To: design team
Subject: kick-off, robot vacuum and mop

We sell a self-emptying floor station and need the robot that goes with it. It vacuums and mops in one pass, for households with hard floors, rugs, pets and low furniture. We plan 300,000 a year. Factory cost should stay under 180 euros.

**Where it has to go**
- Under furniture with 110 mm of clearance, and through gaps of 400 mm.
- Over door sills of 20 mm, at 0.25 m/s or more on open floor.
- It must find its way in the dark.
- One person carries it upstairs: 6.5 kg at most.

**How it has to clean**
- Sealed suction of at least 18 kPa, and 200 ml of dust before emptying.
- Mopping to within 15 mm of the skirting board.
- The mop must not carry dirt from room to room, and it must not wet a carpet with 10 mm pile.
- Dried stains are to be wetted before the mop gets there.
- At least 90 ml of clean water on board, and room for as much dirty water.
- Hair must not stop it. A chair leg or foot against anything that sticks out must not break it.

**Power**
- 14.4 V battery, 110 W rated, 25 minutes at full power.
- Household appliance safety (IEC 60335-2-2) applies. Children and pets will touch the charging contacts.

**The station is fixed**
- It supplies 17.8 V through two contacts 100 mm apart, 75 mm above the floor, at the robot's rear.
- Its water nozzles are 18 mm apart and 31.5 mm above the floor, also at the rear: refill on the robot's left, drain on its right.
- It sucks dust out through an opening of 29 x 27 mm in the underside. The centre lies 50.5 mm left of the robot's middle and 147.5 mm ahead of its rearmost point.

Processes and suppliers are open.

**Design reasoning**

**What the numbers ask for**

I allow 5.5 kg, or 54 N. The hard cases are a 20 mm sill, a mop that must reach past a round body, and a height of 110 mm that has to hold a mop and its lift one above the other.

**Getting a mop to the skirting board**

A round body turns on the spot beside a wall, so I keep it round: 351 mm wide and 353 long. The mop has to sit behind the wheels, 88 mm back, where a circle is already narrower. Even a 400 mm body is only √(200² − 88²) = 180 mm wide to each side there. A fixed mop would leave 20 mm dry before it had an end wall. It has to move out.

Swinging discs would reach, but they are hard to rinse while they work. A roller can be rinsed by 32 jets and wrung by a steel scraper on every turn. I choose a 41 mm roller that slides 63 mm to the right. Its cloth then ends 195 mm from the middle and its end pad at 205, which leaves a 10 mm strip.

A zinc carriage runs on two 5 mm stainless rods. A small gear motor drives it by rack and pinion: one turn is π × 8.4 = 26.4 mm, so 60 rpm takes it out in 2.4 s. Moving 0.7 kg at a friction of 0.3 needs 2 N plus the drag of the hoses, and the drive is rated at 15 N. The rack itself is held by a spring of about 7 N, which also limits the push outward, and gives way by 24 mm, so a knock from the side pushes the mop in without stripping teeth.

**Keeping carpets dry within the height**

The top of the mop housing is 48 mm above the floor. Lifted by 15 it reaches 63, just under the tunnel's roof at 63.6. The carriage and its motors fill the room from there to the deck, and the lid's flat top lies at 95. The clean tank lies behind them, over the waste box. A curved cover then turns under the wet cloth. Its lowest point is 35.5 − 22.7 = 12.8 mm above the floor.

The lift's rack carries the housing on a toe. For mopping it drops 3 mm further, and the roller rests on the floor by its own weight. The lift is rated at 15 N against roughly 6 N of wet mop. The roller motor's 0.3 N m gives 0.3 / 0.0205 = 15 N at the cloth, for floor and scraper together.

**Seeing without a turret**

A lidar turret would put 12 mm of spinning head on the 95 mm lid. With a cap and clearance that uses up all 110 mm. I sink the lidar behind a dark window in the bumper instead. The price is a view of about 200° rather than all round, so the robot must turn to look behind. A camera and an edge sensor on the right flank help. Beside the camera, two jets wet stains ahead.

**Wheels that climb**

Wheels of 72 mm stand on the middle line. Brushless hub motors would be quiet, but the cost aim favours brushed motors with gears. Three stages, 12:40, 12:60 and 12:48, give 66.7 to 1. At 5,400 rpm that is 81 rpm, or 0.30 m/s.

On a 20 mm sill, half the weight asks for 27 N × 32 mm = 0.87 N m per wheel, and the drive peaks at 1 N m. Grip is the real limit: a plain tyre on that edge would need a friction coefficient of 2. So a toothed wheel of 17 mm radius sits beside each tyre and reaches 13 mm ahead of it, with its axis 21 mm up, and its teeth come down on top of the sill. Geared 1.6 times faster than the tyre, it pulls with 1 / 1.6 / 0.017 = 37 N before losses. A sprung lever outboard becomes a ramp. Each arm can drop its wheel by 30 mm to keep contact.

At peak, the last pinion's teeth carry 1 / 0.0192 = 52 N, about 40 MPa at the root. That is too much for acetal over years, so this gear is sintered bronze. The lightly loaded first gear is acetal, and the same piece serves four places.

**Brushes and air**

The main brush hangs with its drive on a floating deck, which sinks 1.5 mm and rises 6. The deck's 3 N at 20 mm radius asks for at most 0.06 N m, against 0.1 rated at 1,200 rpm. The brush core is tapered so that hair creeps to one end. The side brush turns at 200 rpm with 0.03 N m.

A bought 65 W fan gives 22 kPa. The bin behind the brush lifts out from above.

**Battery and wiring**

Eight cells give 14.4 × 4 = 58 Wh, or 31 minutes at 110 W. Four would last 16. They lie ahead of the brush. The station's 17.8 V needs regulating, so a charger board sits beside the main board, and two transistors keep the bare contacts dead away from the station.

Most leads run under the deck to sockets on the main board. Those to the mop, and its two hoses, hang in a free loop. Fan, pumps, sensors, bearings and the navigation computer are bought.

**What each family is made from**

At 300,000 a year, tools pay for themselves.
- **Chassis, bottom and rear covers, wheel housings:** glass-filled PBT, moulded, for stiffness. Every opening in the chassis is open to one half of the mould, so it needs no slides.
- **Outer shells:** PC-ABS, moulded. Ribbed walls need slides and lean in by 0.6°.
- **Wheel arms, brush gear case, carriage, mop drive end:** die-cast zinc. In filled PBT a 2 mm wall would bend about nine times as far and let the gears spread. The mass limit leaves room for it.
- **Pins and axles:** cold-headed steel, apart from the bought dowels in the gear cases and the bought spring pin.
- **Gears:** the heavily loaded ones of the wheels and the brush idler are sintered, the others moulded.
- **Seals and pads:** die-cut or moulded.

**Putting it together and opening it again**

Wheel modules, brush module and side drive are built on the bench and screwed into the chassis. The carriage goes in from above, and the mop housing is hooked on from below. Tank and boards follow. The top shell hangs 80 mm high while its looped leads are plugged in, and comes down once every plug has been looked at. Then come the bumper, battery and lower covers.

The user removes bin, waste box, brushes, roller and wringing tray. Changing the battery means taking off the side brush and then the bottom cover, with its eight screws.

**Check against the brief**

- **110 mm clearance:** met, 98.
- **400 mm gap:** met, 351, and 381 with the mop out. The soft side bristles add about 7 mm to the body's width on the right.
- **6.5 kg:** met, 5.5.
- **20 mm sills:** missed for square edges. The front rim of the bottom cover is 17.4 mm up and butts against anything higher. Before release, the rim and the chassis edge above it must clear 20 mm, and the front caster with its 22 mm wheel needs a way up too. Bevelled sills are to be tested.
- **0.25 m/s:** met, 0.30.
- **Finding its way in the dark:** to be tested, given the 200° view.
- **18 kPa:** the fan gives 22 at its full 65 W; leakage past the seals is to be tested. Held to 44 W, when everything works hard, it gives only about 22 × (44 / 65)^(2/3) = 17, a miss for as long as that lasts. 18 kPa takes about 65 × (18 / 22)^1.5 = 48 W, so before release the other loads must give up 4 W, or a fan that reaches 18 kPa on 44 W must replace this one.
- **200 ml of dust:** about 270 ml gross, but more than half lies above the inlet's lower edge. Below it lie less than 135 ml, so expect a miss: the bin or its inlet must change before release. Usable fill to be tested.
- **15 mm to the skirting:** met with the end pad against the wall, 10; how closely the robot follows a wall is to be tested.
- **10 mm pile:** the covered roller clears it, at 12.8; drips past the cover are to be tested.
- **Clean mop, stains, hair:** to be tested.
- **90 ml of water:** met, about 119 gross. The waste float should shut at 110 ml; to be tested.
- **Knocks:** from the side the mop gives 24 mm. From front or rear the rods take the blow; to be tested.
- **110 W:** the main motors' ratings alone add up to 65 + 18 + 16 + 10 + 2 = 111 W. Pumps, small motors and electronics get 20 W more. When everything works hard, the controller therefore holds the fan to 110 − 46 − 20 = 44 W, and suction drops meanwhile; to be tested.
- **25 minutes:** met on a new pack, 31.
- **Station:** met; the contacts are 100 mm apart and 75 up, the nozzles 18 apart and 31.5 up with the refill on the left, and the 29 x 27 opening is centred 50.5 left and 175 − 27.5 = 147.5 ahead of the rear.
- **IEC 60335-2-2:** to be tested.
- **180 euros:** not costed; parts, tools and assembly must be priced before release. Brushed motors, shared gears and three identical small gear motors serve it.

One weakness stays in the wiring. The sockets have places but no types yet, so plugs with the same number of poles could be swapped. A swapped battery or charger plug could start a fire, so the sockets need keys of their own before the first boards are ordered. The model doesn't have any of the changes asked for here yet: it still has the low rim and chassis edge, the front caster with no way up a sill, and the same bin, inlet, fan and loads, and its sockets lack keys.

design.py (build123d, millimetres) builds the pieces and their assembly, and ends with product, the parts list, where each made piece names the folder of its shop programs. Its other words: bodies: what moves as one, the first standing still; joins: how the copies of a body hold; joints: a tree, each at 0 in the pose drawn; stops: copies that meet at the end of a range; couples: gears, screws, belts and cables; followers: pushed along until they touch; rolls: how it runs on the floor; springs: their two ends; cables: drawn only; order: each copy with the way it comes from, and how far; show: about six seconds of the product at work; along: threaded on before the wire is fixed; yearly: how many are made in a year; spec: the ratings, loads, sizes and flows of such a product; drives: what moves each axis; tools: tool points with their payload. Part 1 of 5:

FILE: design.py
"""Robot vacuum and mop with a roller that slides out. z is up, +x is the robot's left, and it drives toward -y."""

import functools
from math import acos, atan2, cos, degrees, dist, hypot, pi, radians, sin, sqrt, tan

from build123d import *


WALL, STOUT = 2, 3.4  # covers and cases; what carries the robot
DRAFT = 0.6
PLAY = 0.25  # running clearance of moulded pieces
PILOT, CLEAR, BOSS = 2.3, 3.2, 6  # for 2.9 thread-forming screws
SMALL_PILOT, ZINC_PILOT, SMALL_CLEAR, SMALL_BOSS = 1.7, 1.9, 2.4, 4.8  # for 2.2 thread-forming screws


def toward(at, length, angle):
    return at[0] + length * cos(radians(angle)), at[1] + length * sin(radians(angle))


def both(*points):
    """Each point on the left, and its twin on the right."""
    return [(side * x, y) for x, y in points for side in (1, -1)]


def apart(module, teeth, mate):
    return module * (teeth + mate) / 2


# Body
REAR_R, FRONT_R, BUMPER_R = 175, 167, 175.5
FRONT = (0, -2.5)  # centre of the bumper and of the wall behind it
UNDER_Z, SKIRT_Z, FLOOR_Z, RIM_Z, LEDGE_Z, DECK_Z, LID_Z, TOP_Z = 10, 20, 23.4, 34, 89, 92, 95, 98
SHELL_WALL, COVER_WALL, LEDGE_R = 3.3, STOUT, 153
RIB_Z, RIB_PITCH, RIB_DEPTH = 67, 3, 0.4
VENT_Y, VENT_Z, VENT_PITCH, VENTS = (23, 41), 38.5, 4.1, 7
SHOULDER, SHOULDER_R = [(155, 1.5), (195, 21.5)], 3  # the shell's slanted end at the bumper's gap
STRIP_X, STRIP_Z = 72, (65, 85)
CONTACT_X, CONTACT, CONTACT_T = 50, (30, 11), 0.4
LID_SIZE, LID_AT, LID_T = (163.5, 165.5), (0, -0.5), 2.9
MAGNETS = both((118, -66), (112, 92))
KEY_AT, KEY_ARM, KEY_WIDTH, KEY_MIC, KEY_PEG, KEY_TRAVEL = (0, -101), 33.5, 12.6, 30.5, 18, 0.6
KEY_ANGLES = (90, 210, 330)
KEY_BOARD_Z, KEY_SCREWS, KEY_PLUG_X = 84, both((20, -94)), -12
SWITCH_AT, LID_SPRUE_AT, SHELL_SPRUE_AT = (-48, -48), (18, 4), (0, -35)
SHELL_SCREWS, SHELL_SEAT_Z = both((80, -77), (152, 42), (92, 129)), 62
COVER_SCREWS, RIM_SCREWS = both((107, -74.5), (66, -130)), both((146, -70.5), (149, 31))
REAR_SCREWS, BAY_SCREWS = both((108, 127)), both((18, 157))
COVER_SEAT_Z, REAR_COVER_Z, REAR_SEAT_Z, BAY_SEAT_Z = 15, 15, 17.3, (16.9, 18.3)
SERVICE_AT, SERVICE_COVER, SERVICE_SCREWS = (-73, 11.5), (40, 8.4, 1.4), [(-85, 11.5), (-62, 11.5)]
COVER_SEAMS = [((132, 42), (168, 34.5)), ((-132, 42), (-168, 34.5)), ((-145, -100), (-95, -150))]

# Bumper and the sensors behind it
BUMPER_TRAVEL = 4
BAND, BAND_Z = (-35, 66), (37, 67)  # degrees from straight ahead, positive to the left
CAMERA_X, CAMERA_CHIN_X, CAMERA_Z, CAMERA_Y = 63, 31, (55, 84), -169.5
CAMERA_SCREWS, BEZEL_X, GLASS = both((24, -144)), 75, (56, 21)
NOZZLE_X, NOZZLE_Z, NOZZLE_Y, JET_AIM = 41, 73, -160.5, (24, 12)  # the jets cross: degrees inward and down
EDGE_Y, EDGE_Z, EDGE_ANGLE = (-66, -12.5), (29, 74), -77.5
NOTCH_ANGLE, NOTCH_WIDTH, NOTCH_Z = -45, (62, 36), 43
GUIDE_X, GUIDE_Y, BUMPER_SPRING_Y, BUMPER_SPRING_Z = 70, -143, (-139.5, -122), 29
GATE_AT = (59, -132.5)
LIDAR_AT, LIDAR_Z, LIDAR_SCREWS = (38, -138), 38, [(58, -122), (14, -129), (19, -155)]
CLIFF_R, CLIFF_ANGLES, CLIFF = 159, (17, -17, 59.5, -59.5), (16, 8)
CARPET_AT, CARPET_D = (-46.5, -130), 13

# Gears. Each gear case is packed with grease for plastics before it is closed.
FINE, COARSE, RACK_MODULE, SHIFT = 0.5, 0.8, 0.6, 0.35
PINION, FIRST, SECOND, OUTPUT, CLIMBER, SIDE_OUTPUT = 12, 40, 60, 48, 30, 32
IDLER_PINION, IDLER, BRUSH_OUTPUT = 13, 46, 35
RACK_PINION, COVER_GEAR, COVER_IDLER, COVER_PINION = 14, 40, 16, 14
PIN_D, PIN_SEAT, CASE_WALL, MOTOR_HOLES = 2, 1.98, 1.8, 17
BEARING_SEAT = 13.13  # at its mouth, for a 686 bearing with retaining compound
BRUSH_SHAFT, BRUSH_MOTOR_HOLES, BUSH_SEAT = 2.3, 16, 7.96

# Wheel modules: places are (y, z)
WHEEL_R, WHEEL_X, TYRE_WIDTH, HUB_R, LUGS = 36, 117, 24, 29.5, 18
AXLE, PIVOT, WHEEL_DROP = (0, WHEEL_R), (-59, 25), 29
SECOND_AT = toward(AXLE, apart(COARSE, PINION, OUTPUT), 180)
FIRST_AT = toward(SECOND_AT, apart(FINE, PINION, SECOND), 140)
WHEEL_MOTOR_AT = toward(FIRST_AT, apart(FINE, PINION, FIRST), 180)
CLIMBER_AT, CLIMBER_R = toward(SECOND_AT, apart(COARSE, PINION, CLIMBER), 240), 17
ARM_X, ARM_DEPTH, HOUSING_X, HOUSING_DEPTH = 133.5, 14.8, 100, 42
HOUSING_Y, HOUSING_TOP = (-69, 43), 77
ARM_SCREWS = [(-62.4, 36), (10, 58.7), (10, 13.3)]
HORN, ANCHOR, PEG_D, SPRING_X = (-55, 68), (30, 68), 3.6, 144.6
DROP_SWITCH_AT, STRIKER_R = (-27, 67.7), 3.2
PLUNGER_DOWN, PLUNGER_STROKE, PLUNGER_PRESS = 3.9, 2.1, 1.5  # under the switch's middle; it changes over at 0.7, 1.2 short of the wheel's full drop
MODULE_SCREWS = [(126, -73), (110, 46.5), (134, 46.5)]
LEVER_X, LEVER_T, LEVER_LIFT, LEVER_ELBOW, LEVER_STOP_R = 148.6, 3, 12, (-14, 4), 52
LEVER_SPRING_X, LEVER_SPRING_Y, LEVER_SPRING_Z = 150.1, -37, (22, 33)
PIVOT_D, PIVOT_LENGTH, SLIDE_BORE, PRESS_BORE = 5, 44, 5.2, 4.96
AXLE_LENGTH, AXLE_SPIGOT, JOURNAL, KNURL_GRIP = 41, (5, 21.5), 5.98, 0.1

# Casters
CASTER_AT, CASTER_R, CASTER_TRAIL, CASTER_WHEEL, WELL_Z = (0, -139), 24, 11, (22, 19), 30
REAR_ROLLER_AT, REAR_ROLLER = (76, 140, 10.5), (14, 7)
STEM_D, STEM_BORE, STEM_LENGTH, CASTER_AXLE_D = 4, 4.2, 18.5, 3

# Main brush: places are (y, z)
BRUSH_AT, BRUSH_R, BRUSH_X, BRUSH_TWIST = (-42, 20), 20, 75, 130
VANE_TURNS, BRISTLE_TURNS = (0, 70, 180, 250), (128, 308)
BRUSH_ROOM, BRUSH_CASE_X, BRUSH_CASE_DEPTH = 22, 78, 14.8
IDLER_AT = toward(BRUSH_AT, apart(FINE, BRUSH_OUTPUT, IDLER), 90)
BRUSH_FIRST_AT = toward(IDLER_AT, apart(FINE, IDLER_PINION, IDLER), 90)
BRUSH_MOTOR_AT, BRUSH_MOTOR_ROLL = toward(BRUSH_FIRST_AT, apart(FINE, PINION, FIRST), 40), 130
BRUSH_CASE_SCREWS, BRUSH_END_SCREWS = [(-58.1, 48), (-19.9, 45.2)], [(-62.5, 37), (-21.5, 37)]
BRUSH_SINK, BRUSH_RISE = 1.5, 6  # the deck floats: its weight presses the brush so far into the floor, and a sill lifts it level with the underside
HANGERS, HANGER_Z, HANGER_D = [(-90, -59), (-90, -25), (86, -12.4), (88, -71.4)], 27.5, 4  # shoulder screws that it hangs on
EAR_Z = HANGER_Z + BRUSH_SINK
GUARD_X, GUARD_Y, GUARD_Z, LATCH_X, HOOK_X = (-96, 99), (-69, 5), 5, (-40, 80), (-50, 50)
GUARD_RIM_Z, MOUTH_Y, MOUTH_DRAFT, RAMP_ANGLE = 12, (-61.5, -22.5), 10, 35
BRUSH_LIP, LIP_TOP, PILE, PILE_AT = (142, 7.6, 1), 9, (3, 36, 1.2), (80.5, -36)
TONGUE_X, TONGUE_Y, HOOK_Z = [(x - 9.4, x - 3) for x in LATCH_X], -8.6, 14  # where the guard catches on the housing
DUCT_X, DUCT_Z = (-8, 32), (54, 72)

# Side brush
HUB_AT, SIDE_CASE_Z, SIDE_CASE_DEPTH = (-111.6, -114.6), 66, 19
SIDE_SECOND_AT = toward(HUB_AT, apart(FINE, PINION, SIDE_OUTPUT), 45)
SIDE_FIRST_AT = toward(SIDE_SECOND_AT, apart(FINE, PINION, FIRST), 30)
SIDE_MOTOR_AT = toward(SIDE_FIRST_AT, apart(FINE, PINION, FIRST), 125)
SIDE_CASE_SCREWS, SIDE_SCREWS = [(-92.6, -118.1), (-119.6, -97.3)], [(-76.5, -117), (-115, -77.5)]
TUFT_D, SIDE_SCREW_Z, SIDE_SEAT_Z = 3.2, 15.4, 17
TUFTS = [[(-23.5, -18.2, 10.4), (-48, -5, 4.3), (-68, 12.8, 1.6)], [(-16, -15.6, 11.4), (-42, 1, 4.6), (-61.5, 20.8, 1.6)]]  # from the hub, as the floor bends them: free, their tips hang 3 lower

# Dust path
BIN_X, BIN_Y, BIN_TOP, BIN_WALL = (-30, 69), (-15.5, 47), 88, 2.2
PORT_X, PORT_Y, FLAP_T, BIN_LATCH_Z, FILTER_SEAL_T = (36, 65), (14, 41), 2.5, 78, 4
FAN_AT, FAN_D, FAN_X, CRADLE_D, FAN_SCREWS = (17, 53), 48, (-94, -34), 53, [(-58, -13.2), (-58, 47.2)]
FAN_CLAMP_Z, DUCT_SEAL_Y, DUCT_SEAL_T, SILENCER = 68, 14.3, 4, (46, 44, 4)
BATTERY, BATTERY_Y, BATTERY_PAD, BLADES = (141, 38, 38), -91.5, (52, 12, 2.7), (-4, 0, 4)  # eight wrapped cells, and 9 at the left end for protection board and socket
BOARD_X, BOARD_Y, BOARD_Z, BOARD_T, BOARD_SCREWS = 72, (-136, -55), 60, 1.6, both((64, -73), (64, -109))
CHIP_AT, CHIP, PAD_T, SINK_X, SINK_LENGTH, SINK_FOOT, LEAD_AT = (0, -95), (14, 1.6), 0.9, 36, 36, (8, 2), (66, BATTERY_Y)
COMPUTER_Z, COMPUTER_T, SPACER = BOARD_Z + BOARD_T + 5, 1.2, 5.5  # the navigation computer stands on spacers over the main board
CHARGER_PLAN, CHARGER_SCREWS = [(78, -83.5), (78, -135), (87, -135), (114, -114.5), (136, -87), (136, -83.5)], [(90, -88), (124, -88), (82.5, -110)]
CHARGER_SOCKETS = {"dock": (106.5, -89), "output": (83, -124.5), "control": (81.5, -98.5)}
SINK_SCREWS = both((SINK_X - SINK_FOOT[0] / 2, CHIP_AT[1]))
SOCKETS = {  # on the main board
    "fan": (-49, -70), "carriage": (-19, -69), "keys": (0, -69), "brush": (14, -69), "pumps": (27.5, -69), "mop": (46, -69),
    "charge": (47.5, -78), "battery": (47.5, -91), "switch": (47.5, -104), "speaker": (-56, -99), "left wheel": (67, -124), "right wheel": (-67, -91), "side brush": (-67, -118), "edge": (-67, -128.5),
    "cliff 4": (-59.5, -131.5), "right bumper": (-51, -131.5), "cliff 2": (-42.5, -131.5), "carpet": (-34, -131.5), "computer": (24, -131.5), "lidar": (38, -131.5), "cliff 1": (48, -131.5), "left bumper": (56.5, -131.5),
    "right receiver": (-66, -60), "left receiver": (-57, -60), "waste level": (-48, -60), "tank level": (-39, -60), "lift top": (-30, -60), "slide home": (43.5, -60), "charger": (54, -60), "cliff 3": (66, -60),
}
SPEAKER_AT, SPRUE_AT, REAR_SPRUE_AT = (-124, 70), (0, 104.2), (22.1, 157)
RECEIVER_ANGLE, RECEIVER_Z = 5, 75.5  # two infrared receivers look through the rear strip for the station

# Mop: places are (y, z)
MOP_AT, MOP_R, MOP_X, MOP_TUBE = (88, 20.5), 20.5, (-132, 131), (32, 1.8)
MOP_STROKE, MOP_LIFT, SHIELD_TURN, SHIELD_ARC, SHIELD_R = 63, 15, 135, (-21, 111), (21.2, 22.7)
MOP_FRONT, MOP_TOP, MOP_SKIRT, MOP_ARCH_R, MOP_END_X, CAP_X = 54, 48, 8, 25.6, (-134, 136.6), -141
TUNNEL_Y, TUNNEL_TOP, MOP_BAY_R = (52, 120), 67, 172.7
JETS, JET_PITCH, JET_Y, MANIFOLD_Y = 32, 7.5, 72.5, (65.5, 76.5)
TRAY_X, TRAY_TOP, GUTTER_X, GUTTER_Z = (-107, 118), 24, (-132.5, 130.5), 19.6
SCRAPER_SCREWS, TRAY_LATCH_X, TRAY_LATCH_Z, TRAY_FINGER_X = [(-118, 60), (-5, 60), (113, 60)], (-70, 80), 13, (-80, 90)
GLIDE_X, TAB_X, TAB = (-50, 105), 117.5, (9, 5, 2.4)
DRIVE_END_SCREWS, DRIVE_END_PILOT = [(58.3, 15), (58.3, 33), (72, 43)], 8.4
SHIELD_IDLER_AT, STUB_D = toward(MOP_AT, apart(COARSE, COVER_GEAR, COVER_IDLER), 100), 4
SHIELD_MOTOR_AT, SHIELD_MOTOR_X = toward(SHIELD_IDLER_AT, apart(COARSE, COVER_IDLER, COVER_PINION), 100), 126.3
LIFT_PINS, SLEEVE_Z = [(-24, 60.5), (50, 60.5)], (45, 59.5)
MOP_SINK, MOP_FLOAT, MOP_GIVE = 3, 4.5, 24  # to mop, the lift lets go by 3 and the roller floats on its own weight; slid out, it yields to a knock
SCRAPER_BITE = 1.6  # into the pile
LIFT_PIN_Z, LIFT_PIN_D, LIFT_THREAD, LIFT_BOSS_Z = SLEEVE_Z[0] - MOP_SINK, 5, (4, 7), 83
CARRIAGE_X, CARRIAGE_Z, ROD_Y, ROD_Z, ROD_D = (-36, 61), 74.5, (68.5, 96), 70.3, 5
LIFT_MOTOR_AT, LIFT_MOTOR_X = (84.5, 69.3), 8
SLIDE_MOTOR_AT, SLIDE_MOTOR_Y, RACK_SCREWS = (30, 81.6), 97.4, [(-46, 104.2), (63, 104.2)]
RACK_T, RACK_SHOULDER, GIVE_PEG_X, GIVE_PEG_D, GIVE_Z = 1.8, 3, (-126, -41.3), 2.4, 81  # the spring's pin in the chassis and its peg on the rack
GIVE_HOOKS, NECKED_PIN = (GIVE_PEG_X[0] + PIN_D / 2, GIVE_PEG_X[1] - GIVE_PEG_D / 2), (16, 1.4)  # its length, and its neck from the top
HOME_GATE_AT, TOP_GATE_AT = (44, 95), (4, 60.5)  # light gates on the carriage: slid in, and lifted

# Water
TANK_X, TANK_Y, TANK_R, TANK_TOP, TANK_SCREWS = 76, 109, 164, 87.5, both((82, 116))
BOX_Y, BOX_Z, PORTS_X, PORTS_Z = 133, (24, 62), 9, 31.5
ELBOWS, ELBOW_WAYS, ELBOW_NECK = [(PORTS_X, PORTS_Z), (-16, 54), (40, 54)], (1, -1, 1), 7.2  # refill, waste and air, as (x, z)
TANK_NIPPLES, NIPPLE = [(30, 125.6), (53.5, 125)], (3.4, 1.6)  # refill and supply; outside and bore, for hose 2.5 x 4
PUMPS, PUMP_TURNS, PUMP_D, PUMP_PORT, HOSE_Z = [(88, 3), (88, 21), (88, 39)], (45, -45, 0), 16, 4, 85.5
FORK_X, BARB, AIR_OUT_AT = (4.6, 10), 9.4, (92, 113)
BREATHER_AT, BOX_BEAD_Y = (0, 140), 140
FLOAT_Y, FLOAT_R, FLOAT_SEAT_Z, FLOAT_RISE = 144.5, 4, 57, 1.8  # it shuts the air port at 110 ml
LEVEL_SENSOR, WASTE_LEVEL_AT, TANK_LEVEL_AT = (14, 9, 2.6), (-3.5, 50), (-40, 127)


# Sketches


def rect(xs, ys, radius=0):
    with BuildSketch() as sketch:
        with Locations((sum(xs) / 2, sum(ys) / 2)):
            size = abs(xs[1] - xs[0]), abs(ys[1] - ys[0])
            RectangleRounded(*size, radius) if radius else Rectangle(*size)
    return sketch.sketch


def tiles(places, width, height, radius=0):
    with BuildSketch() as sketch:
        with Locations(*places):
            RectangleRounded(width, height, radius) if radius else Rectangle(width, height)
    return sketch.sketch


def discs(points, diameter):
    with BuildSketch() as sketch:
        with Locations(*points):
            Circle(diameter / 2)
    return sketch.sketch


def disc(radius, at=(0, 0)):
    return discs([at], 2 * radius)


def outline(*points, radius=0):
    """A closed outline through (x, y) points; (x, y, "arc") is the middle of an arc between its neighbours."""
    ring = [points[-1], *points, points[0]]
    sides = [Edge.make_three_point_arc(before, here[:2], after) if len(here) == 3 else Edge.make_line(here, after) for before, here, after in zip(ring, ring[1:], ring[2:]) if len(after) == 2]
    with BuildSketch() as sketch:
        add(Face(Wire(sides)))
        if radius:
            fillet(sketch.vertices(), radius)
    return sketch.sketch


def wrap(circles, grow=0):
    """The outline of a band drawn taut round (centre, radius) circles, listed anticlockwise."""
    ways = [degrees(atan2(b[1] - a[1], b[0] - a[0]) - acos((r - s) / dist(a, b))) for (a, r), (b, s) in zip(circles, [*circles[1:], circles[0]])]
    points = []
    for (at, r), start, end in zip(circles, [ways[-1], *ways], ways):
        points += [toward(at, r + grow, start), (*toward(at, r + grow, start + (end - start) % 360 / 2), "arc"), toward(at, r + grow, end)]
    return outline(*points)


def slot(a, b, width):
    return wrap([(a, width / 2), (b, width / 2)])


def sector(at, radii, angles):
    (r, s), (a, b) = radii, angles
    return outline(toward(at, r, a), toward(at, s, a), (*toward(at, s, (a + b) / 2), "arc"), toward(at, s, b), toward(at, r, b), (*toward(at, r, (a + b) / 2), "arc"))


def hexagon(across, at=(0, 0)):
    return outline(*(toward(at, across / sqrt(3), a) for a in range(0, 360, 60)))


def flatted(diameter, across):
    """The section of a D shaft, with its flat toward +y."""
    return disc(diameter / 2) & rect((-diameter, diameter), (-diameter, across - diameter / 2))


def teeth(module, count, shift=0):
    """A spur gear of 20 degrees, with backlash for moulding; its first tooth points along +x."""
    pitch, angle = module * count / 2, radians(20)
    base, tip, root = pitch * cos(angle), pitch + module * (0.95 + shift), pitch - module * (1.25 - shift)
    involute = lambda a: tan(a) - a
    half = lambda r: degrees((pi / 2 + 2 * shift * tan(angle) - 0.1) / count + involute(angle) - involute(acos(min(base / r, 1))))
    middle, points = max(pitch + module * shift, base + 0.1), []
    for turn in (360 * k / count for k in range(count)):
        flank = lambda r, way: toward((0, 0), r, turn + way * half(r))
        points += [flank(root, -1), (*flank(middle, -1), "arc"), flank(tip, -1), flank(tip, 1), (*flank(middle, 1), "arc"), flank(root, 1)]
    return outline(*points)


def rack(count, back):
    """A rack along +x with its pitch line on y = 0, a gap at x = 0, and its back at y = -back."""
    step, slope, points = pi * RACK_MODULE, tan(radians(20)), []
    for x in (step * (k + 0.5) for k in range(count)):
        flanks = [(step / 4 - 0.04 - slope * y, y) for y in (-1.25 * RACK_MODULE, 0.9 * RACK_MODULE)]
        points += [(x - w, y) for w, y in flanks] + [(x + w, y) for w, y in flanks[::-1]]
    return outline((points[0][0], -back), (points[-1][0], -back), *points[::-1])


# Features


def drafted(sketch, start, end, draft=DRAFT, on=Plane.XY):
    """The sketch extruded from start to end along the plane's normal, narrowing by the draft as it goes."""
    solids = []
    for face in sketch.faces():
        solid = Solid.extrude(face.moved(Pos(0, 0, start)), (0, 0, end - start))
        if draft:
            sides = [side for side in solid.faces() if abs(side.normal_at().Z) < 0.5]
            solid = solid.draft(sides, Plane((0, 0, start), z_dir=(0, 0, end - start)), draft)
        solids.append(solid.moved(on.location))
    return solids


def pad(sketch, start, end, draft=DRAFT, on=Plane.XY):
    add(drafted(sketch, start, end, draft, on))


def pocket(sketch, start, end, draft=DRAFT, on=Plane.XY):
    add(drafted(sketch, start, end, draft, on), mode=Mode.SUBTRACT)


def plate(sketch, start, end, on=Plane.XY):
    pad(sketch, start, end, 0, on)


def pierce(sketch, start, end, on=Plane.XY):
    pocket(sketch, start, end, 0, on)


def turned(*points, at=(0, 0), arc=(0, 360)):
    """A body of revolution about z through (radius, z) points."""
    section = outline(*points).face().moved(Pos(*at) * Rot(0, 0, arc[0]) * Plane.XZ.location)
    return Solid.revolve(section, arc[1] - arc[0], Axis((*at, 0), (0, 0, 1)))


def other_hand(left):
    with BuildPart() as right:
        mirror(left, about=Plane.XY)
    return right.part


ACROSS = Plane.YZ  # sketched as (y, z), extruded along x
ALONG = Plane.XZ  # sketched as (x, z), extruded along -y


def facing(angle):
    """The upright plane through the bumper's centre that looks outward at this angle from straight ahead."""
    return Plane((*FRONT, 0), x_dir=(*toward((0, 0), 1, angle), 0), z_dir=(*toward((0, 0), 1, angle - 90), 0))


def round_front(radius, angle):
    return Pos(*toward(FRONT, radius, angle - 90)) * Rot(0, 0, angle)


def lean(radius, z):
    """The radius at height z of a wall that starts at the skirt and leans in by the draft."""
    return radius - (z - SKIRT_Z) * tan(radians(DRAFT))


# Skin


def body_plan(rear, front):
    """The rear half, and the smaller front half that leaves room for the bumper."""
    inset = REAR_R - rear
    (x0, y0), (x1, y1) = SHOULDER
    shoulders = outline((-x1, y1 + inset), (-x0, y0 + inset), (x0, y0 + inset), (x1, y1 + inset), (x1, x1), (-x1, x1))
    return (disc(rear) & shoulders) + disc(front, FRONT)


def ribbed(radius, count):
    """The points of a leaning wall's ribbed band, from below."""
    return [(lean(radius, z + up) - deep, z + up) for z in (RIB_Z + k * RIB_PITCH for k in range(count)) for up, deep in ((0, 0), (0.8, RIB_DEPTH), (1.6, 0))]


def key_outline(width):
    """The three-armed button."""
    with BuildSketch() as sketch:
        for angle in KEY_ANGLES:
            add(slot((0, 0), toward((0, 0), KEY_ARM, angle), width))
        fillet([corner for corner in sketch.vertices() if hypot(corner.X, corner.Y) < width], 8 + (KEY_WIDTH - width) / 2)
    return sketch.sketch


def key_points(radius, at=(0, 0)):
    return [toward(at, radius, angle) for angle in KEY_ANGLES]


def vent_slits(ys):
    return tiles([(sum(ys) / 2, VENT_Z + k * VENT_PITCH) for k in range(VENTS)], ys[1] - ys[0], 2.1, 0.7)


def shoulder_grooves(centre):
    """The grooves between the ribs, where they run round the left corner with this centre and along the shoulder."""
    (x0, y0), (x1, y1) = SHOULDER
    slant, points = degrees(atan2(y1 - y0, x1 - x0)), ribbed(SHOULDER_R + 0.05, 8)
    section = [(SHOULDER_R + 1, points[0][1]), *points, (SHOULDER_R + 1, points[-1][1])]
    straight = Plane((*centre, 0), x_dir=(*toward((0, 0), 1, slant - 90), 0), z_dir=(*toward((0, 0), 1, slant + 180), 0))
    return [turned(*section, at=centre, arc=(slant - 90, degrees(atan2(centre[1], centre[0])))), *drafted(outline(*section), 0, 5, 0, straight)]


def mop_mouth():
    front, rear, top = TUNNEL_Y[0] - 1, TUNNEL_Y[1], TUNNEL_TOP - 3
    return outline((front - 0.8, 0), (rear + 1, 0), (rear, top - 30), (rear - 8.5, top - 8.5, "arc"), (rear - 30, top), (front, top))


def make_lid():
    under = LID_Z - LID_T
    with BuildPart() as lid:
        with BuildSketch(Plane.XY.offset(under)):
            with Locations(LID_AT):
                Ellipse(*LID_SIZE)
        extrude(amount=LID_T)
        chamfer(lid.edges().group_by(Axis.Z)[-1] + lid.edges().group_by(Axis.Z)[0], 0.7)
        with BuildSketch(Plane.XY.offset(LID_Z)):  # the swell round the button
            with Locations(KEY_AT):
                RegularPolygon(46, 3, rotation=90)
            fillet(vertices(), 5)
        extrude(amount=0.9, taper=79)
        pocket(Pos(*KEY_AT) * key_outline(KEY_WIDTH + 1.9), LID_Z + 1, under, 1)
        pad(discs(MAGNETS, 9) + disc(2, LID_SPRUE_AT), under, DECK_Z - 2.3, 3)
        pierce(disc(4, SHELL_SPRUE_AT), under, under + 0.5)  # clears the gate of the shell
        pierce(discs(MAGNETS, 6.1), DECK_Z - 2.3, DECK_Z + 0.7)
    return lid.part


def make_button():
    """Its flange lies under the deck; three feet on the key board take an overload once the switch has closed."""
    under, top, board = DECK_Z - STOUT, LID_Z + 1.2, KEY_BOARD_Z + BOARD_T
    with BuildPart() as button:
        pad(key_outline(KEY_WIDTH), under, top, 1)
        chamfer(button.edges().group_by(Axis.Z)[-1], 0.4)
        plate(key_outline(KEY_WIDTH + 2.6), under - 1.2, under)
        pocket(key_outline(KEY_WIDTH - 3.2), under - 1.2, top - 1.6, 1)
        pad(discs(key_points(KEY_PEG), 2.6), top - 1.6, board + KEY_TRAVEL, 1)
        pad(disc(1.3), top - 1.6, board + 1.85, 1)  # plunger, 0.3 over the key switch
        pad(disc(5.2) - disc(4), top - 1.6, top - 3.6, 1)  # centres the spring
        pierce(discs(key_points(KEY_MIC), 1.4), DECK_Z, top)
    return button.part


def shell_room(grow=0):
    under = DECK_Z - STOUT
    room = drafted(body_plan(REAR_R - SHELL_WALL + grow, FRONT_R - STOUT + grow), SKIRT_Z, under)[0]
    return room.cut(*drafted(rect((-190, 190), (-190, 7)) - disc(LEDGE_R - STOUT + grow, FRONT), under, LEDGE_Z - 3, 0))


def shell_notches():
    """What is cut from the skirt, all open downward."""
    sensors = (((-55, -36), SIDE_CASE_Z + 3), ((-37, 68), 57), ((EDGE_ANGLE - 6.2, EDGE_ANGLE + 6.2), 71))  # side brush, lidar, edge sensor
    return [
        *drafted(disc(MOP_BAY_R) & rect((120, 160), (88, 122)), SKIRT_Z, TUNNEL_TOP + 3),  # room for the mop's corner
        *drafted(rect((-190, 190), (-190, 6.5)), SKIRT_Z, RIM_Z),
        *(drafted(sector(FRONT, (FRONT_R - 8, FRONT_R + 4), (start - 90, end - 90)), RIM_Z, top)[0] for (start, end), top in sensors),
        *drafted(rect((-BEZEL_X - 1.2, BEZEL_X + 1.2), (-180, -140)), RIM_Z, CAMERA_Z[1] + 1),
        *drafted(rect((-STRIP_X - 0.7, STRIP_X + 0.7), (150, 180)), SKIRT_Z, STRIP_Z[1]),
        *drafted(mop_mouth(), -120, -180, 0, ACROSS),
    ]


def lift_rack_way():
    """The groove in the deck where the top of the mop's raised rack runs."""
    return rect((LIFT_RACK_X[0] - MOP_STROKE - 3, LIFT_RACK_X[1] + 3), (LIFT_RACK_BACK - 1, LIFT_MOTOR_AT[0] - 2.5), 1)


def make_top_shell():
    under = DECK_Z - STOUT
    ahead = rect((-190, 190), (-190, 5))
    with BuildPart() as shell:
        plan = body_plan(REAR_R, FRONT_R)
        with BuildSketch() as rounded:
            add(plan)
            fillet([corner for corner in vertices() if abs(corner.X) > 172 and corner.Y < 20], SHOULDER_R)
        pad(rounded.sketch, SKIRT_Z, DECK_Z)
        crown = lean(REAR_R, DECK_Z)
        grooves = [(REAR_R + 2, RIB_Z), *ribbed(REAR_R + 0.05, 8), (crown + 0.07, DECK_Z - 1.5), (crown - 0.4, DECK_Z - 0.45, "arc"), (crown - 1.5, DECK_Z + 0.05), (REAR_R + 2, DECK_Z + 0.05)]
        add(turned(*grooves, arc=(-2, 182)), mode=Mode.SUBTRACT)
        corner = rounded.edges().filter_by(GeomType.CIRCLE).filter_by(lambda arc: arc.radius < REAR_R / 2).sort_by(Axis.X)[-1].arc_center
        add([side for cut in shoulder_grooves((corner.X, corner.Y)) for side in (cut, cut.mirror(ACROSS))], mode=Mode.SUBTRACT)
        pierce(ahead - disc(LEDGE_R, FRONT), LEDGE_Z, DECK_Z)  # the ledge that the bumper's flange rides over
        add(shell_room(), mode=Mode.SUBTRACT)
        add(shell_notches(), mode=Mode.SUBTRACT)
        for side in (1, -1):
            pocket(vent_slits(VENT_Y), side * 176, side * 165, 1, ACROSS)
        pocket(vent_slits((TUNNEL_Y[0] - 2.8, TUNNEL_Y[0] + 2)), -170, -160, 1, ACROSS)  # ribs on the front edge of the mop's mouth
        # under the lid
        pad(discs(SHELL_SCREWS, 11), under, SHELL_SEAT_Z)
        pocket(discs(SHELL_SCREWS, 7.6), DECK_Z, SHELL_SEAT_Z + WALL)
        pierce(discs(SHELL_SCREWS, CLEAR), SHELL_SEAT_Z, DECK_Z)
        pad(discs(MAGNETS, 13), under, DECK_Z - 4.6, 2)
        pad(discs(MAGNETS, 9), DECK_Z - 4.6, DECK_Z - 7, 2)
        pocket(discs(MAGNETS, 9.6), DECK_Z, DECK_Z - 2.4, 3)
        pierce(discs(MAGNETS, 6.1), DECK_Z - 2.4, DECK_Z - 5.4)
        pad(tiles([SWITCH_AT], 26, 21, 3), under, DECK_Z - 7, 2)
        pocket(tiles([SWITCH_AT], 22, 17, 1.5), DECK_Z, DECK_Z - 5, 2)
        pierce(tiles([SWITCH_AT], 13.4, 8.8), DECK_Z - 7, DECK_Z)
        pocket(rect((BIN_X[0] - 2, BIN_X[1] + 2), (BIN_Y[0] - 1.5, BIN_Y[1] + 1.5), 5), DECK_Z, under, 2)
        pad(discs(KEY_SCREWS, SMALL_BOSS), under, KEY_BOARD_Z + BOARD_T)
        pad(discs(CAMERA_SCREWS, SMALL_BOSS), under, CAMERA_Z[1] - 0.5)
        pierce(discs(KEY_SCREWS + CAMERA_SCREWS, SMALL_PILOT), 80, DECK_Z - 1)
        pocket(Pos(*KEY_AT) * key_outline(KEY_WIDTH + 0.6), DECK_Z, under, 1)
        pad(tiles([(x, y) for x in rod_seats() for y in ROD_Y], 2.2, 3.6), under, ROD_Z + ROD_D / 2)  # fingers that hold the guide rods down
        pad(tiles([HOME_GATE_AT], 6, 1.5), under, CARRIAGE_Z + WALL + 3.5)  # flag for the carriage's light gate
        pocket(lift_rack_way(), under, under + 1.5, 5)
    return shell.part


def camera_outline(inset):
    x, chin, low, top = CAMERA_X - inset, CAMERA_CHIN_X - inset / 5, CAMERA_Z[0] + inset / 2, CAMERA_Z[1] - inset / 8
    return outline((-x, top), (-x, BAND_Z[1] - 2 + inset / 2), (-chin, low), (chin, low), (x, BAND_Z[1] - 2 + inset / 2), (x, top), radius=max(1, 3 - inset / 2))


def notch_outline(grow):
    (low, top), high = NOTCH_WIDTH, NOTCH_Z + grow
    spread = (low - top) / 2 / (NOTCH_Z - SKIRT_Z)
    return outline((-low / 2 - grow * 1.15 - 10 * spread, SKIRT_Z - 10), (low / 2 + grow * 1.15 + 10 * spread, SKIRT_Z - 10), (top / 2 + grow * 0.6, high), (-top / 2 - grow * 0.6, high), radius=3)


def band(section, play=0):
    """The lidar band; its two ends lie along the slides that form them."""
    right, left = BUMPER_R * sin(radians(BAND[0])) + play, FRONT[1] - BUMPER_R * cos(radians(BAND[1])) - play
    taper = lambda edge, way, far: outline((edge - way * 0.9, 0), (edge + way * 0.9, sum(BAND_Z)), (far, sum(BAND_Z)), (far, 0))
    ends = [*drafted(taper(right, 1, -190), 100, 190, 0, ALONG), *drafted(taper(left, -1, 0), 120, 190, 0, ACROSS)]
    return turned(*section, at=FRONT, arc=(BAND[0] - 100, BAND[1] - 80)).cut(*ends)


def bumper_openings():
    """The openings that the slides form: the edge sensor's, and the band with the camera's above it."""
    camera = drafted(rect((-CAMERA_X, CAMERA_X), (60, CAMERA_Z[1]), 1.5), 150, 190, 0, ALONG)
    return [*drafted(rect(EDGE_Y, EDGE_Z, 1.5), -150, -190, 0, ACROSS), band([(165, BAND_Z[0]), (180, BAND_Z[0]), (180, BAND_Z[1]), (165, BAND_Z[1])]).fuse(*camera)]


BUMPER_FACE, BUMPER_BACK, RETAINER_R, RETAINER_TOP = BUMPER_R - 0.8, BUMPER_R - 3.5, BUMPER_R - 3.2, 31


def make_bumper():
    foot, arc = SKIRT_Z + 0.5, (-185, 5)
    lip, back = lean(BUMPER_FACE, TOP_Z), lean(BUMPER_BACK, LEDGE_Z)
    rebate = [(lean(radius, z), z) for radius, z in ((BUMPER_BACK, RETAINER_TOP), (RETAINER_R, RETAINER_TOP), (RETAINER_R, foot))]  # for the retainer
    wall = [*rebate, (BUMPER_R - 0.7, foot), (BUMPER_R, foot + 0.8), (BUMPER_R - 0.05, 26), (lean(BUMPER_FACE, 27.5), 27.5), *ribbed(BUMPER_FACE, 9)]
    top = [(lip, TOP_Z - 1), (lip - 1, TOP_Z, "arc"), (lip - 2, TOP_Z - 1), (lip - 2.1, DECK_Z + 2.5), (lip - 2.9, DECK_Z + 0.5, "arc"), (lip - 5, DECK_Z - 0.4)]
    flange = [(LEDGE_R + 5, DECK_Z - 0.4), (LEDGE_R + 5, LEDGE_Z + 0.4), (back, LEDGE_Z + 0.4)]
    with BuildPart() as bumper:
        add(turned(*wall, *top, *flange, at=FRONT, arc=arc))
        bead = turned((RETAINER_R + 0.6, 24), (BUMPER_R - 0.1, 24), (BUMPER_R - 0.4, 50), (RETAINER_R + 0.6, 50), at=FRONT, arc=(NOTCH_ANGLE - 110, NOTCH_ANGLE - 70))
        add(bead & drafted(notch_outline(4), 150, 190, 0, facing(NOTCH_ANGLE))[0])
        frame = turned((BUMPER_BACK, 60), (lean(BUMPER_FACE, 60) + 0.1, 60), (lean(BUMPER_FACE, 78) + 0.1, 78), (BUMPER_BACK, 78), at=FRONT, arc=(-181, -150))
        add(frame & drafted(rect((EDGE_Y[0] - 3, EDGE_Y[1] + 3), (RIB_Z - 0.3, EDGE_Z[1] + 3), 1.5), -150, -190, 0, ACROSS)[0])  # smooth frame of the edge opening
        pierce(notch_outline(0), 160, 190, facing(NOTCH_ANGLE))
        add(bumper_openings(), mode=Mode.SUBTRACT)
        pocket(outline((-195, -3.6), (-169, -2.6), (-150, -14.5), (150, -14.5), (169, -2.6), (195, -3.6), (195, 40), (-195, 40)), SKIRT_Z, TOP_Z + 1)
    return bumper.part


def make_lidar_window():
    low, top = BAND_Z[0] + 0.05, BAND_Z[1] - 0.05
    face, back = BUMPER_FACE + 0.1, BUMPER_BACK
    section = [(lean(back, low), low), (lean(face, low) + 0.5, low), (lean(face, low) + 0.5, low + 1), (lean(face, low + 2), low + 2), (lean(face, top), top), (lean(back, top), top)]
    with BuildPart() as window:
        add(band(section, 0.05))
        pierce(camera_outline(0), 150, 190, ALONG)
    return window.part


def make_bumper_retainer():
    foot, low, high = SKIRT_Z + 0.5, FLOOR_Z + 0.3, FLOOR_Z + 2.1
    with BuildPart() as retainer:
        wall = turned((RETAINER_R - 1.2, foot), (lean(RETAINER_R, foot), foot), (lean(RETAINER_R, RETAINER_TOP), RETAINER_TOP), (RETAINER_R - 1.3, RETAINER_TOP), at=FRONT, arc=(-125, -55))
        add(wall & drafted(rect((-85, 85), (-190, -100)), SKIRT_Z, 32, 1)[0])
        tongues = tiles(both((GUIDE_X - 3.5, -158)), 17, 37) & disc(RETAINER_R - 0.6, FRONT)
        plate(tongues, low, high)
        pad(discs(both((GUIDE_X, GUIDE_Y)), BOSS) + tiles(both((GUIDE_X, BUMPER_SPRING_Y[0] - 0.8)), 7, 1.6), high, 33, 1.5)
        pad(tiles(both((GUIDE_X, GUIDE_Y - 12), (GUIDE_X - 6, GUIDE_Y - 10)), 2.2, 24) & disc(RETAINER_R - 0.7, FRONT), high, 30.5, 1.5)  # ribs, for when it is lifted by the bumper
        pocket(discs(both((GUIDE_X, GUIDE_Y)), PILOT + 0.15), 33, low)
        pad(tiles(both((GATE_AT[0], -141)), 1.4, 11), high, 31.5)  # flags for the light gates
    return retainer.part


def nozzle_plane(side):
    """A nozzle's seat in the bezel, which is drawn as (x, z) with its height along -y."""
    inward, down = (tan(radians(angle)) for angle in JET_AIM)
    return Plane((side * NOZZLE_X, NOZZLE_Z, -NOZZLE_Y), x_dir=(1, 0, side * inward), z_dir=(-side * inward, -down, 1))


def make_camera_bezel():
    face, back, wing = -CAMERA_Y, 149.2, 10
    glass_at = [(0, 70)]
    flanks = lambda deep: [outline((side * (CAMERA_CHIN_X - 1), face - deep), (side * (CAMERA_X + 1), face - deep - wing), (side * (CAMERA_X + 1), 180), (side * (CAMERA_CHIN_X - 1), 180)) for side in (1, -1)]
    cup = lambda side, grow: outline(*((side * x, z) for x, z in ((32 - grow, 61.5 - 3 * grow), (52 + grow, 67.5 - 3 * grow), (52 + grow, 81 + grow), (32 - grow, 81 + grow))), radius=1.5)
    ahead_of = lambda side, depth: drafted(tiles([(0, 0)], 70, 70), depth, 40, 0, nozzle_plane(side))[0]
    with BuildPart() as bezel:
        pad(camera_outline(3), back, face, 1)
        for flank in flanks(0):
            pierce(flank, -100, 0, Plane.XZ)
        plate(rect((-BEZEL_X, BEZEL_X), (CAMERA_Z[0] + 1.2, CAMERA_Z[1] - 0.2), 2), back, back + 1.6)  # shades the gap to the bumper
        room = drafted(camera_outline(3) & rect((-58, 58), (58.4, 81.8)), back, face - 3, 1)[0]
        add(room & drafted(outline((-58, back), (58, back), (58, face - wing - 1), (CAMERA_CHIN_X - 2, face - 3), (2 - CAMERA_CHIN_X, face - 3), (-58, face - wing - 1)), -100, 0, 0, Plane.XZ)[0] & drafted(outline((-58, 82), (-58, 68.5), (-30, 58.6), (30, 58.6), (58, 68.5), (58, 82)), back, face, 1)[0], mode=Mode.SUBTRACT)
        blank = drafted(camera_outline(4), back, face, 1)[0].cut(*(solid for flank in flanks(0.5) for solid in drafted(flank, -100, 0, 0, Plane.XZ)))
        for side in (1, -1):
            add(drafted(cup(side, 1.5), face, back, 1)[0] & blank & ahead_of(side, -WALL))
            add(drafted(cup(side, 0), face, back + 3, 2)[0] & ahead_of(side, 0), mode=Mode.SUBTRACT)
            add(turned((0, 0.1), (3.4, 0.1), (1.97, -WALL - 0.1), (0, -WALL - 0.1)).moved(nozzle_plane(side).location), mode=Mode.SUBTRACT)
        pierce(tiles(glass_at, GLASS[0] + 0.3, GLASS[1] + 0.3, 1), face - 1.5, face)
        pierce(tiles(glass_at, 41, 13, 2), back, face)
        pad(discs(both((25, 70)), SMALL_BOSS), face - 3, face - 11)
        pierce(discs(both((25, 70)), SMALL_PILOT), back, face - 4)
        pad(rect((-29, 29), (CAMERA_Z[1] - 2.3, CAMERA_Z[1] - 0.5)), back + 1, -CAMERA_SCREWS[0][1] - 3.5)  # tab that hangs it from the deck
        pierce(discs([(x, -y) for x, y in CAMERA_SCREWS], SMALL_CLEAR), -100, -75, Plane.XZ)
    return bezel.part

def make_camera_window():
    with BuildPart() as window:
        plate(tiles([(0, 0)], *GLASS, 1), 0, 1.45)
    return window.part


def make_nozzle():
    with BuildPart() as nozzle:
        add(turned((0.3, 2.4), (0.3, 3.8), (2.2, 3.5), (3, 2.6), (3.2, 1.4), (4.8, 1.4), (5.2, 2.8), (6.2, 2.8), (6.6, 0), (3.3, 0), (2, -WALL), (NIPPLE[0] / 2, -7), (0.85, -7), (0.7, 2.4)))
    return nozzle.part


def make_edge_window():
    """Drawn with its height pointing outward."""
    face = FRONT_R + 3
    with BuildPart() as window:
        pad(rect((-21.5, 21.5), (36, 73), 3), FRONT_R - 1.4, face, 3)
        chamfer(window.edges().group_by(Axis.Z)[-1], 0.8)
        pocket(rect((-19.7, 19.7), (37.8, 71.2), 1.5), FRONT_R - 1.4, face - 1.5, 3)
        add(turned((100, 0), (lean(FRONT_R, 0) + 0.05, 0), (lean(FRONT_R, TOP_Z) + 0.05, TOP_Z), (100, TOP_Z), arc=(-120, -60)).moved(Rot(-90, 0, 0)), mode=Mode.SUBTRACT)
    return window.part


def contact_plane(side):
    angle = side * degrees(atan2(CONTACT_X, sqrt(REAR_R**2 - CONTACT_X**2)))
    return Plane((0, 0, sum(STRIP_Z) / 2), x_dir=(*toward((0, 0), 1, 180 - angle), 0), z_dir=(*toward((0, 0), 1, 90 - angle), 0))


CONTACT_SEAT = REAR_R - 1.3


def contact_seat(side):
    """The recess and the two slots of a contact, drawn straight out to the rear."""
    place = contact_plane(side).location * Pos(0, 0, CONTACT_SEAT)
    recess = Solid.extrude(tiles([(0, 0)], CONTACT[0] + 0.4, CONTACT[1] + 0.3, 2).face().moved(place), (0, 30, 0))
    slots = [Solid.extrude(hole.moved(Pos(0, 1, 0) * place), (0, -8, 0)) for hole in tiles([(x + side * 0.6, 0) for x in (0.9 - CONTACT[0] / 2, CONTACT[0] / 2 - 0.9)], 2.6, 4.6).faces()]
    return recess.fuse(*slots)


def strip_back():
    """The strip's inner face from below, with the lap that lies behind the shell's wall."""
    (low, top), back = STRIP_Z, REAR_R - SHELL_WALL
    return [(lean(back, z) - step, z) for z, step in ((low, 0), (top - 5, 0), (top - 2, 1.3), (top + 2.8, 1.35))]


def make_rear_strip():
    low, top = STRIP_Z
    face, back = REAR_R, REAR_R - SHELL_WALL
    section = [(lean(face, low), low), (lean(face, top), top - 0.1), (lean(back, top) - 0.05, top - 0.1), (lean(back, top + 3) - 0.1, top + 2.8), *strip_back()[::-1]]
    with BuildPart() as strip:
        add(turned(*section, arc=(60, 120)) & drafted(rect((-STRIP_X - 0.05, STRIP_X + 0.05), (140, 190)), low, DECK_Z)[0])
        for side in (1, -1):
            add(contact_seat(side), mode=Mode.SUBTRACT)
    return strip.part


def make_charging_contact():
    """A plate with a tab bent back at each end; one tab takes the lead."""
    x, t = CONTACT[0] / 2, CONTACT_T
    with BuildPart() as contact:
        plate(tiles([(0, 0)], *CONTACT, 2) - tiles(both((x, 0)), 4.4, 6), 0, t)
        for side in (1, -1):
            centre = (x - 1.6, -0.8)
            bend = [(x - 2.2, 0), (x - 1.6, 0), (*toward(centre, 0.8, 45), "arc"), (x - 0.8, -0.8), (x - 0.8, -5), (x - 0.8 + t, -5), (x - 0.8 + t, -0.8), (*toward(centre, 0.8 + t, 45), "arc"), (x - 1.6, t), (x - 2.2, t)]
            plate(outline(*((side * p[0], *p[1:]) for p in bend)), -2, 2, Plane.XZ)
    return contact.part


# Frame and underside


def rod_seats():
    return CARRIAGE_X[0] - MOP_STROKE - 2.5, CARRIAGE_X[1] + 2.5


def cliff_places():
    return [round_front(CLIFF_R, angle) for angle in CLIFF_ANGLES]


BAY_TOP = UNDER_Z + COVER_WALL + BATTERY[2] + 0.3
POSTS, POST_PILOT = [(SHELL_SCREWS, SHELL_SEAT_Z), (SIDE_SCREWS, SIDE_CASE_Z - SIDE_CASE_DEPTH), (FAN_SCREWS, FAN_CLAMP_Z), (CHARGER_SCREWS, BOARD_Z)], 10


def battery_bay(grow):
    return tiles([(0, BATTERY_Y)], BATTERY[0] + 1.6 + 2 * grow, BATTERY[1] + 1.4 + 2 * grow, 2 + grow)


def open_hollows():
    """The mop's tunnel and the side brush's recess, which reach the chassis' edge."""
    tunnel = drafted(rect((-190, 190), (TUNNEL_Y[0] + 1, TUNNEL_Y[1] - 1)), SKIRT_Z, TUNNEL_TOP - STOUT)
    return tunnel + drafted(disc(32.3, HUB_AT), SKIRT_Z, 26.5)


def make_chassis():
    plan = body_plan(REAR_R - SHELL_WALL - 0.4, FRONT_R)
    (front, rear), roof = TUNNEL_Y, TUNNEL_TOP - STOUT
    seat = ROD_Z + ROD_D / 2
    module_screws, rack_y = both(*MODULE_SCREWS), RACK_SCREWS[0][1]
    with BuildPart() as chassis:
        pad(plan - tiles(both((FRONT_R - 0.7, 8.4)), 6.8, 4.4), FLOOR_Z, SKIRT_Z)
        rim = (disc(FRONT_R, FRONT) - disc(FRONT_R - WALL, FRONT)) & rect((-190, 190), (-190, 6))
        pad(rim - tiles(both((GUIDE_X - 3.5, -158)), 18.4, 37) - disc(14, HUB_AT), FLOOR_Z, RIM_Z)
        # mop tunnel, battery bay and caster well, open from below
        pad(plan & rect((-190, 190), (front - WALL - 0.3, rear + WALL + 0.3)), FLOOR_Z, TUNNEL_TOP)
        pad(battery_bay(STOUT), FLOOR_Z, BAY_TOP + STOUT)
        pad(disc(CASTER_R + 3.6, CASTER_AT), FLOOR_Z, WELL_Z + WALL)
        pad(tiles(both((STRIP_X + 1.6, 143)), 2.2, 20) + rect((-26, 48), (BOX_Y - 3.6, BOX_Y - 1.4)), FLOOR_Z, 60)  # waste box bay
        pad(discs(both((STRIP_X + 1, BOX_BEAD_Y + 2)), 3.2), FLOOR_Z, 59.5)  # its detents
        pad((disc(REAR_R - SHELL_WALL - 0.9) - disc(REAR_R - SHELL_WALL - 3.9)) & tiles(both((STRIP_X + 32.5, rear + 30)), 62, 57), FLOOR_Z, 58)  # rear wall
        pad(rect((BIN_X[1] + 0.9, BIN_X[1] + 3.7), (-6, front - 1)), FLOOR_Z, 53)  # bulkheads
        pad(tiles(both((85.5, SHELL_SCREWS[0][1])), 25, 2.8), FLOOR_Z, 46)
        pad(rect((76, 99.4), (-8, front - 1), 2) - rect((77.9, 98.1), (-6.1, 48.1), 1), FLOOR_Z, 36)  # pump bay
        pad(tiles([(x, y) for x in (BIN_X[0] - 0.5, BIN_X[1] + 0.5) for y in (-3, 38)], 2, 10), FLOOR_Z, 30)  # bin guides
        pad(tiles([(x, BIN_Y[1] + 1.5) for x in (-15, 15, 55)], 2.4, 4), FLOOR_Z, 62)
        pad(tiles([(x, FAN_AT[0]) for x in (-52, -64)], WALL, 46), FLOOR_Z, 40)  # fan saddle
        pierce(disc(CRADLE_D / 2, FAN_AT), -70, -45, ACROSS)
        pad(tiles(both((GUIDE_X, BUMPER_SPRING_Y[1] + 1)), 10.6, 2) + tiles(both((GUIDE_X - 4.2, -127), (GUIDE_X + 4.2, -127)), 1.8, 12), FLOOR_Z, 33)  # spring seats
        pad(tiles(both((GUIDE_X, -127)), 2.4, 12), FLOOR_Z, BUMPER_SPRING_Z - 3.2)
        # posts and bosses
        for points, top in POSTS:
            pad(discs(points, BOSS + 0.8), FLOOR_Z, top)
        pad(tiles([(FAN_SCREWS[1][0], front - 2.5)], 4.4, 4) + tiles(both((SHELL_SCREWS[2][0], front - 4.5)), 2.4, 7), FLOOR_Z, FAN_AT[1] - 1)  # webs from posts to the tunnel
        pad(tiles([(0, CASTER_AT[1] - CASTER_R - 3.6)], 26, 7) & disc(FRONT_R - 0.5, FRONT), FLOOR_Z, WELL_Z + WALL - 0.5)
        pad(discs(LIDAR_SCREWS, BOSS), FLOOR_Z, LIDAR_Z)
        pad(discs(HANGERS, BOSS + 0.4), FLOOR_Z, HANGER_Z)
        pad(discs(BOARD_SCREWS + SINK_SCREWS, BOSS), BAY_TOP + STOUT, BOARD_Z)
        pad(discs(RIM_SCREWS + REAR_SCREWS, BOSS), FLOOR_Z, 29)
        pad(tiles(BAY_SCREWS, 7, 22, 3), FLOOR_Z, BOX_Z[0])
        rail = rect((RACK_SCREWS[0][0] - MOP_GIVE, RACK_SCREWS[1][0]), (rack_y - 1.2, rack_y + 1.2))  # the slide's rack runs on it
        pad(discs([*TANK_SCREWS, (GIVE_PEG_X[0], rack_y)], BOSS) + discs(RACK_SCREWS, SMALL_BOSS) + tiles([SPRUE_AT], 14, SMALL_BOSS + 0.4, 2) + rail, TUNNEL_TOP, CARRIAGE_Z)
        pad(discs([AIR_OUT_AT], NIPPLE[0]), TUNNEL_TOP, TUNNEL_TOP + 5)  # the air pump blows out here, behind the roller
        pad(disc(4.2, CASTER_AT), WELL_Z + WALL, 42)
        pad(disc(15.6, SPEAKER_AT) - disc(14.05, SPEAKER_AT), TUNNEL_TOP, TUNNEL_TOP + 4)
        pad(tiles([(x + way * 0.5, y) for x, way in zip(rod_seats(), (-1, 1)) for y in ROD_Y], 6, 9), TUNNEL_TOP, seat + 1.5)
        pad(discs(module_screws, BOSS), SKIRT_Z, COVER_SEAT_Z + 0.5)
        pad(discs(BAY_SCREWS, SMALL_BOSS), SKIRT_Z, BAY_SEAT_Z[1])
        pad(discs(COVER_SCREWS, BOSS), SKIRT_Z, COVER_SEAT_Z)
        pad(discs([(side * GATE_AT[0] + x, GATE_AT[1]) for side in (1, -1) for x in (-3.2, 3.2)], 1.6), FLOOR_Z, FLOOR_Z + 2.5, 0)
        add(open_hollows(), mode=Mode.SUBTRACT)
        pocket(battery_bay(0), SKIRT_Z, BAY_TOP)
        pocket(disc(CASTER_R + 1.4, CASTER_AT), SKIRT_Z, WELL_Z)
        # openings
        wheels = [rect((side * (HOUSING_X + WALL - PLAY), side * 154), (HOUSING_Y[0] + WALL, 24)) + rect((side * (HOUSING_X + WALL - PLAY), side * 143), (0, HOUSING_Y[1] - WALL)) for side in (1, -1)]
        brush = rect((-85, BRUSH_CASE_X + BRUSH_CASE_DEPTH + 0.6), (BRUSH_AT[0] - 25, BRUSH_AT[0] + 25), 1) + rect((-93.4, 97.2), (BRUSH_AT[0] - 11.5, BRUSH_AT[0] + 11.5), 1)
        brush += [rect((start - 0.6, end + 0.6), (BRUSH_AT[0], TONGUE_Y + 0.35)) for start, end in TONGUE_X]
        guides = [slot((x, y), (x, y + BUMPER_TRAVEL), 4.3) for x, y in both((GUIDE_X, GUIDE_Y + 0.15))]
        pocket(((Sketch() + wheels) & disc(FRONT_R - WALL - 0.1, FRONT)) + brush + guides + rect(PORT_X, PORT_Y, 2) + tiles(cliff_places(), CLIFF[0] + 0.4, CLIFF[1] + 0.4) + disc(CARPET_D / 2 + 0.2, CARPET_AT), SKIRT_Z, FLOOR_Z)
        lane = rect((rod_seats()[1] - 5, rod_seats()[1] + 7), (ROD_Y[0] + 5.2, ROD_Y[1] - 5.2))  # for the cover's motor, when the mop is out and lifted
        pocket(rect((rod_seats()[0] + 2.4, rod_seats()[1] - 2.4), (front + 2, 100.6), 2) + lane + rect((rod_seats()[1] + 4.5, 141), (front + 2, 104), 2), roof, TUNNEL_TOP)
        pierce(discs([AIR_OUT_AT], NIPPLE[1]), roof, TUNNEL_TOP + 5)
        pocket(tiles([LEAD_AT], 8.2, 14, 2), BAY_TOP, BAY_TOP + STOUT)
        pierce(tiles([LEAD_AT], 10.2, 18.2, 1) + tiles([(0, BATTERY_Y)], BATTERY_PAD[0] + 1, BATTERY_PAD[1] + 1, 1), BAY_TOP, BAY_TOP + 1.5)  # seats of the battery's plug and pad
        pocket(disc(10, SPEAKER_AT), roof, TUNNEL_TOP)
        pierce(tiles([(x - way * 0.6, y) for x, way in zip(rod_seats(), (-1, 1)) for y in ROD_Y], 4.6, ROD_D + 0.1), ROD_Z - ROD_D / 2, seat + 2)
        for x, z in ELBOWS:
            pierce(Pos(x, z) * Rot(0, 0, 180) * arch(0, 0, ELBOW_NECK / 2 - 0.05, z - 61), 4.5 - BOX_Y, 0.5 - BOX_Y, ALONG)
        # screw holes
        for points, top in POSTS:
            pocket(discs(points, 3.6), SKIRT_Z, top - POST_PILOT)
        pierce(discs(SHELL_SCREWS + SIDE_SCREWS + FAN_SCREWS + CHARGER_SCREWS + module_screws + COVER_SCREWS + RIM_SCREWS + REAR_SCREWS + BOARD_SCREWS + SINK_SCREWS + TANK_SCREWS, PILOT) + discs(RACK_SCREWS + BAY_SCREWS, SMALL_PILOT), COVER_SEAT_Z, CARRIAGE_Z)
        pierce(discs(LIDAR_SCREWS, PILOT), SKIRT_Z, LIDAR_Z)
        pierce(discs(HANGERS, PILOT), SKIRT_Z, HANGER_Z)
        pierce(discs([(GIVE_PEG_X[0], rack_y)], PIN_SEAT), TUNNEL_TOP - STOUT, CARRIAGE_Z)
        pierce(disc(1.5, REAR_SPRUE_AT), SKIRT_Z, SKIRT_Z + 0.6)  # clears the gate of the rear cover
        pierce(discs([CASTER_AT], STEM_BORE), WELL_Z, 42)
    return chassis.part


def dish(rise):
    """All that lies above the underside, raised by so much: flat in the middle, sloping up to the rim, with the side brush's recess."""
    z, thin = UNDER_Z + rise, min(rise, WALL)
    low = UNDER_Z + thin
    tray = turned((0, z), (138, z), (166, low + 7.4), (180, low + 8), (180, 40), (0, 40), at=FRONT)
    recess = turned((0, 0), (46, 0), (46, z - 0.2), (34 + thin / 2, low + 4.5), (30.5 + thin * 0.8, low + 6.5), (28 + thin * 0.8, low + 13.5), (26, low + 13.5), (22, low + 12), (0, low + 11.5), at=HUB_AT)
    return tray - recess


def wheel_openings():
    steps = [(101.5, -46), (120, -46), (120, -64), (153.5, -64), (153.5, 4), (149.5, 4), (149.5, 24), (132, 24), (132, 41), (101.5, 41)]
    return Sketch() + [outline(*((side * x, y) for x, y in steps)) for side in (1, -1)]


def cover_openings():
    guard = rect((GUARD_X[0] - 0.6, GUARD_X[1] + 0.6), (GUARD_Y[0] - 0.6, GUARD_Y[1] + 0.6), 1)
    running = wheel_openings() + guard + disc(CASTER_R + 1.4, CASTER_AT) + slot(HUB_AT, toward(HUB_AT, 20, 225), 25)
    windows = tiles(cliff_places(), CLIFF[0] - 1, CLIFF[1] - 0.6) + disc(CARPET_D / 2 - 0.5, CARPET_AT)
    return drafted(running, UNDER_Z, 30) + drafted(windows + rect(PORT_X, PORT_Y, 2), UNDER_Z, SKIRT_Z)


def service_outline(grow):
    return tiles([SERVICE_AT], SERVICE_COVER[0] + 2 * grow, SERVICE_COVER[1] + 2 * grow, 2 + grow)


def make_service_cover():
    with BuildPart() as cover:
        plate(service_outline(0), UNDER_Z, UNDER_Z + SERVICE_COVER[2])
        pocket(discs(SERVICE_SCREWS, 4.2), UNDER_Z, UNDER_Z + 0.9, 45)
        pierce(discs(SERVICE_SCREWS, SMALL_CLEAR), UNDER_Z, SKIRT_Z)
    return cover.part
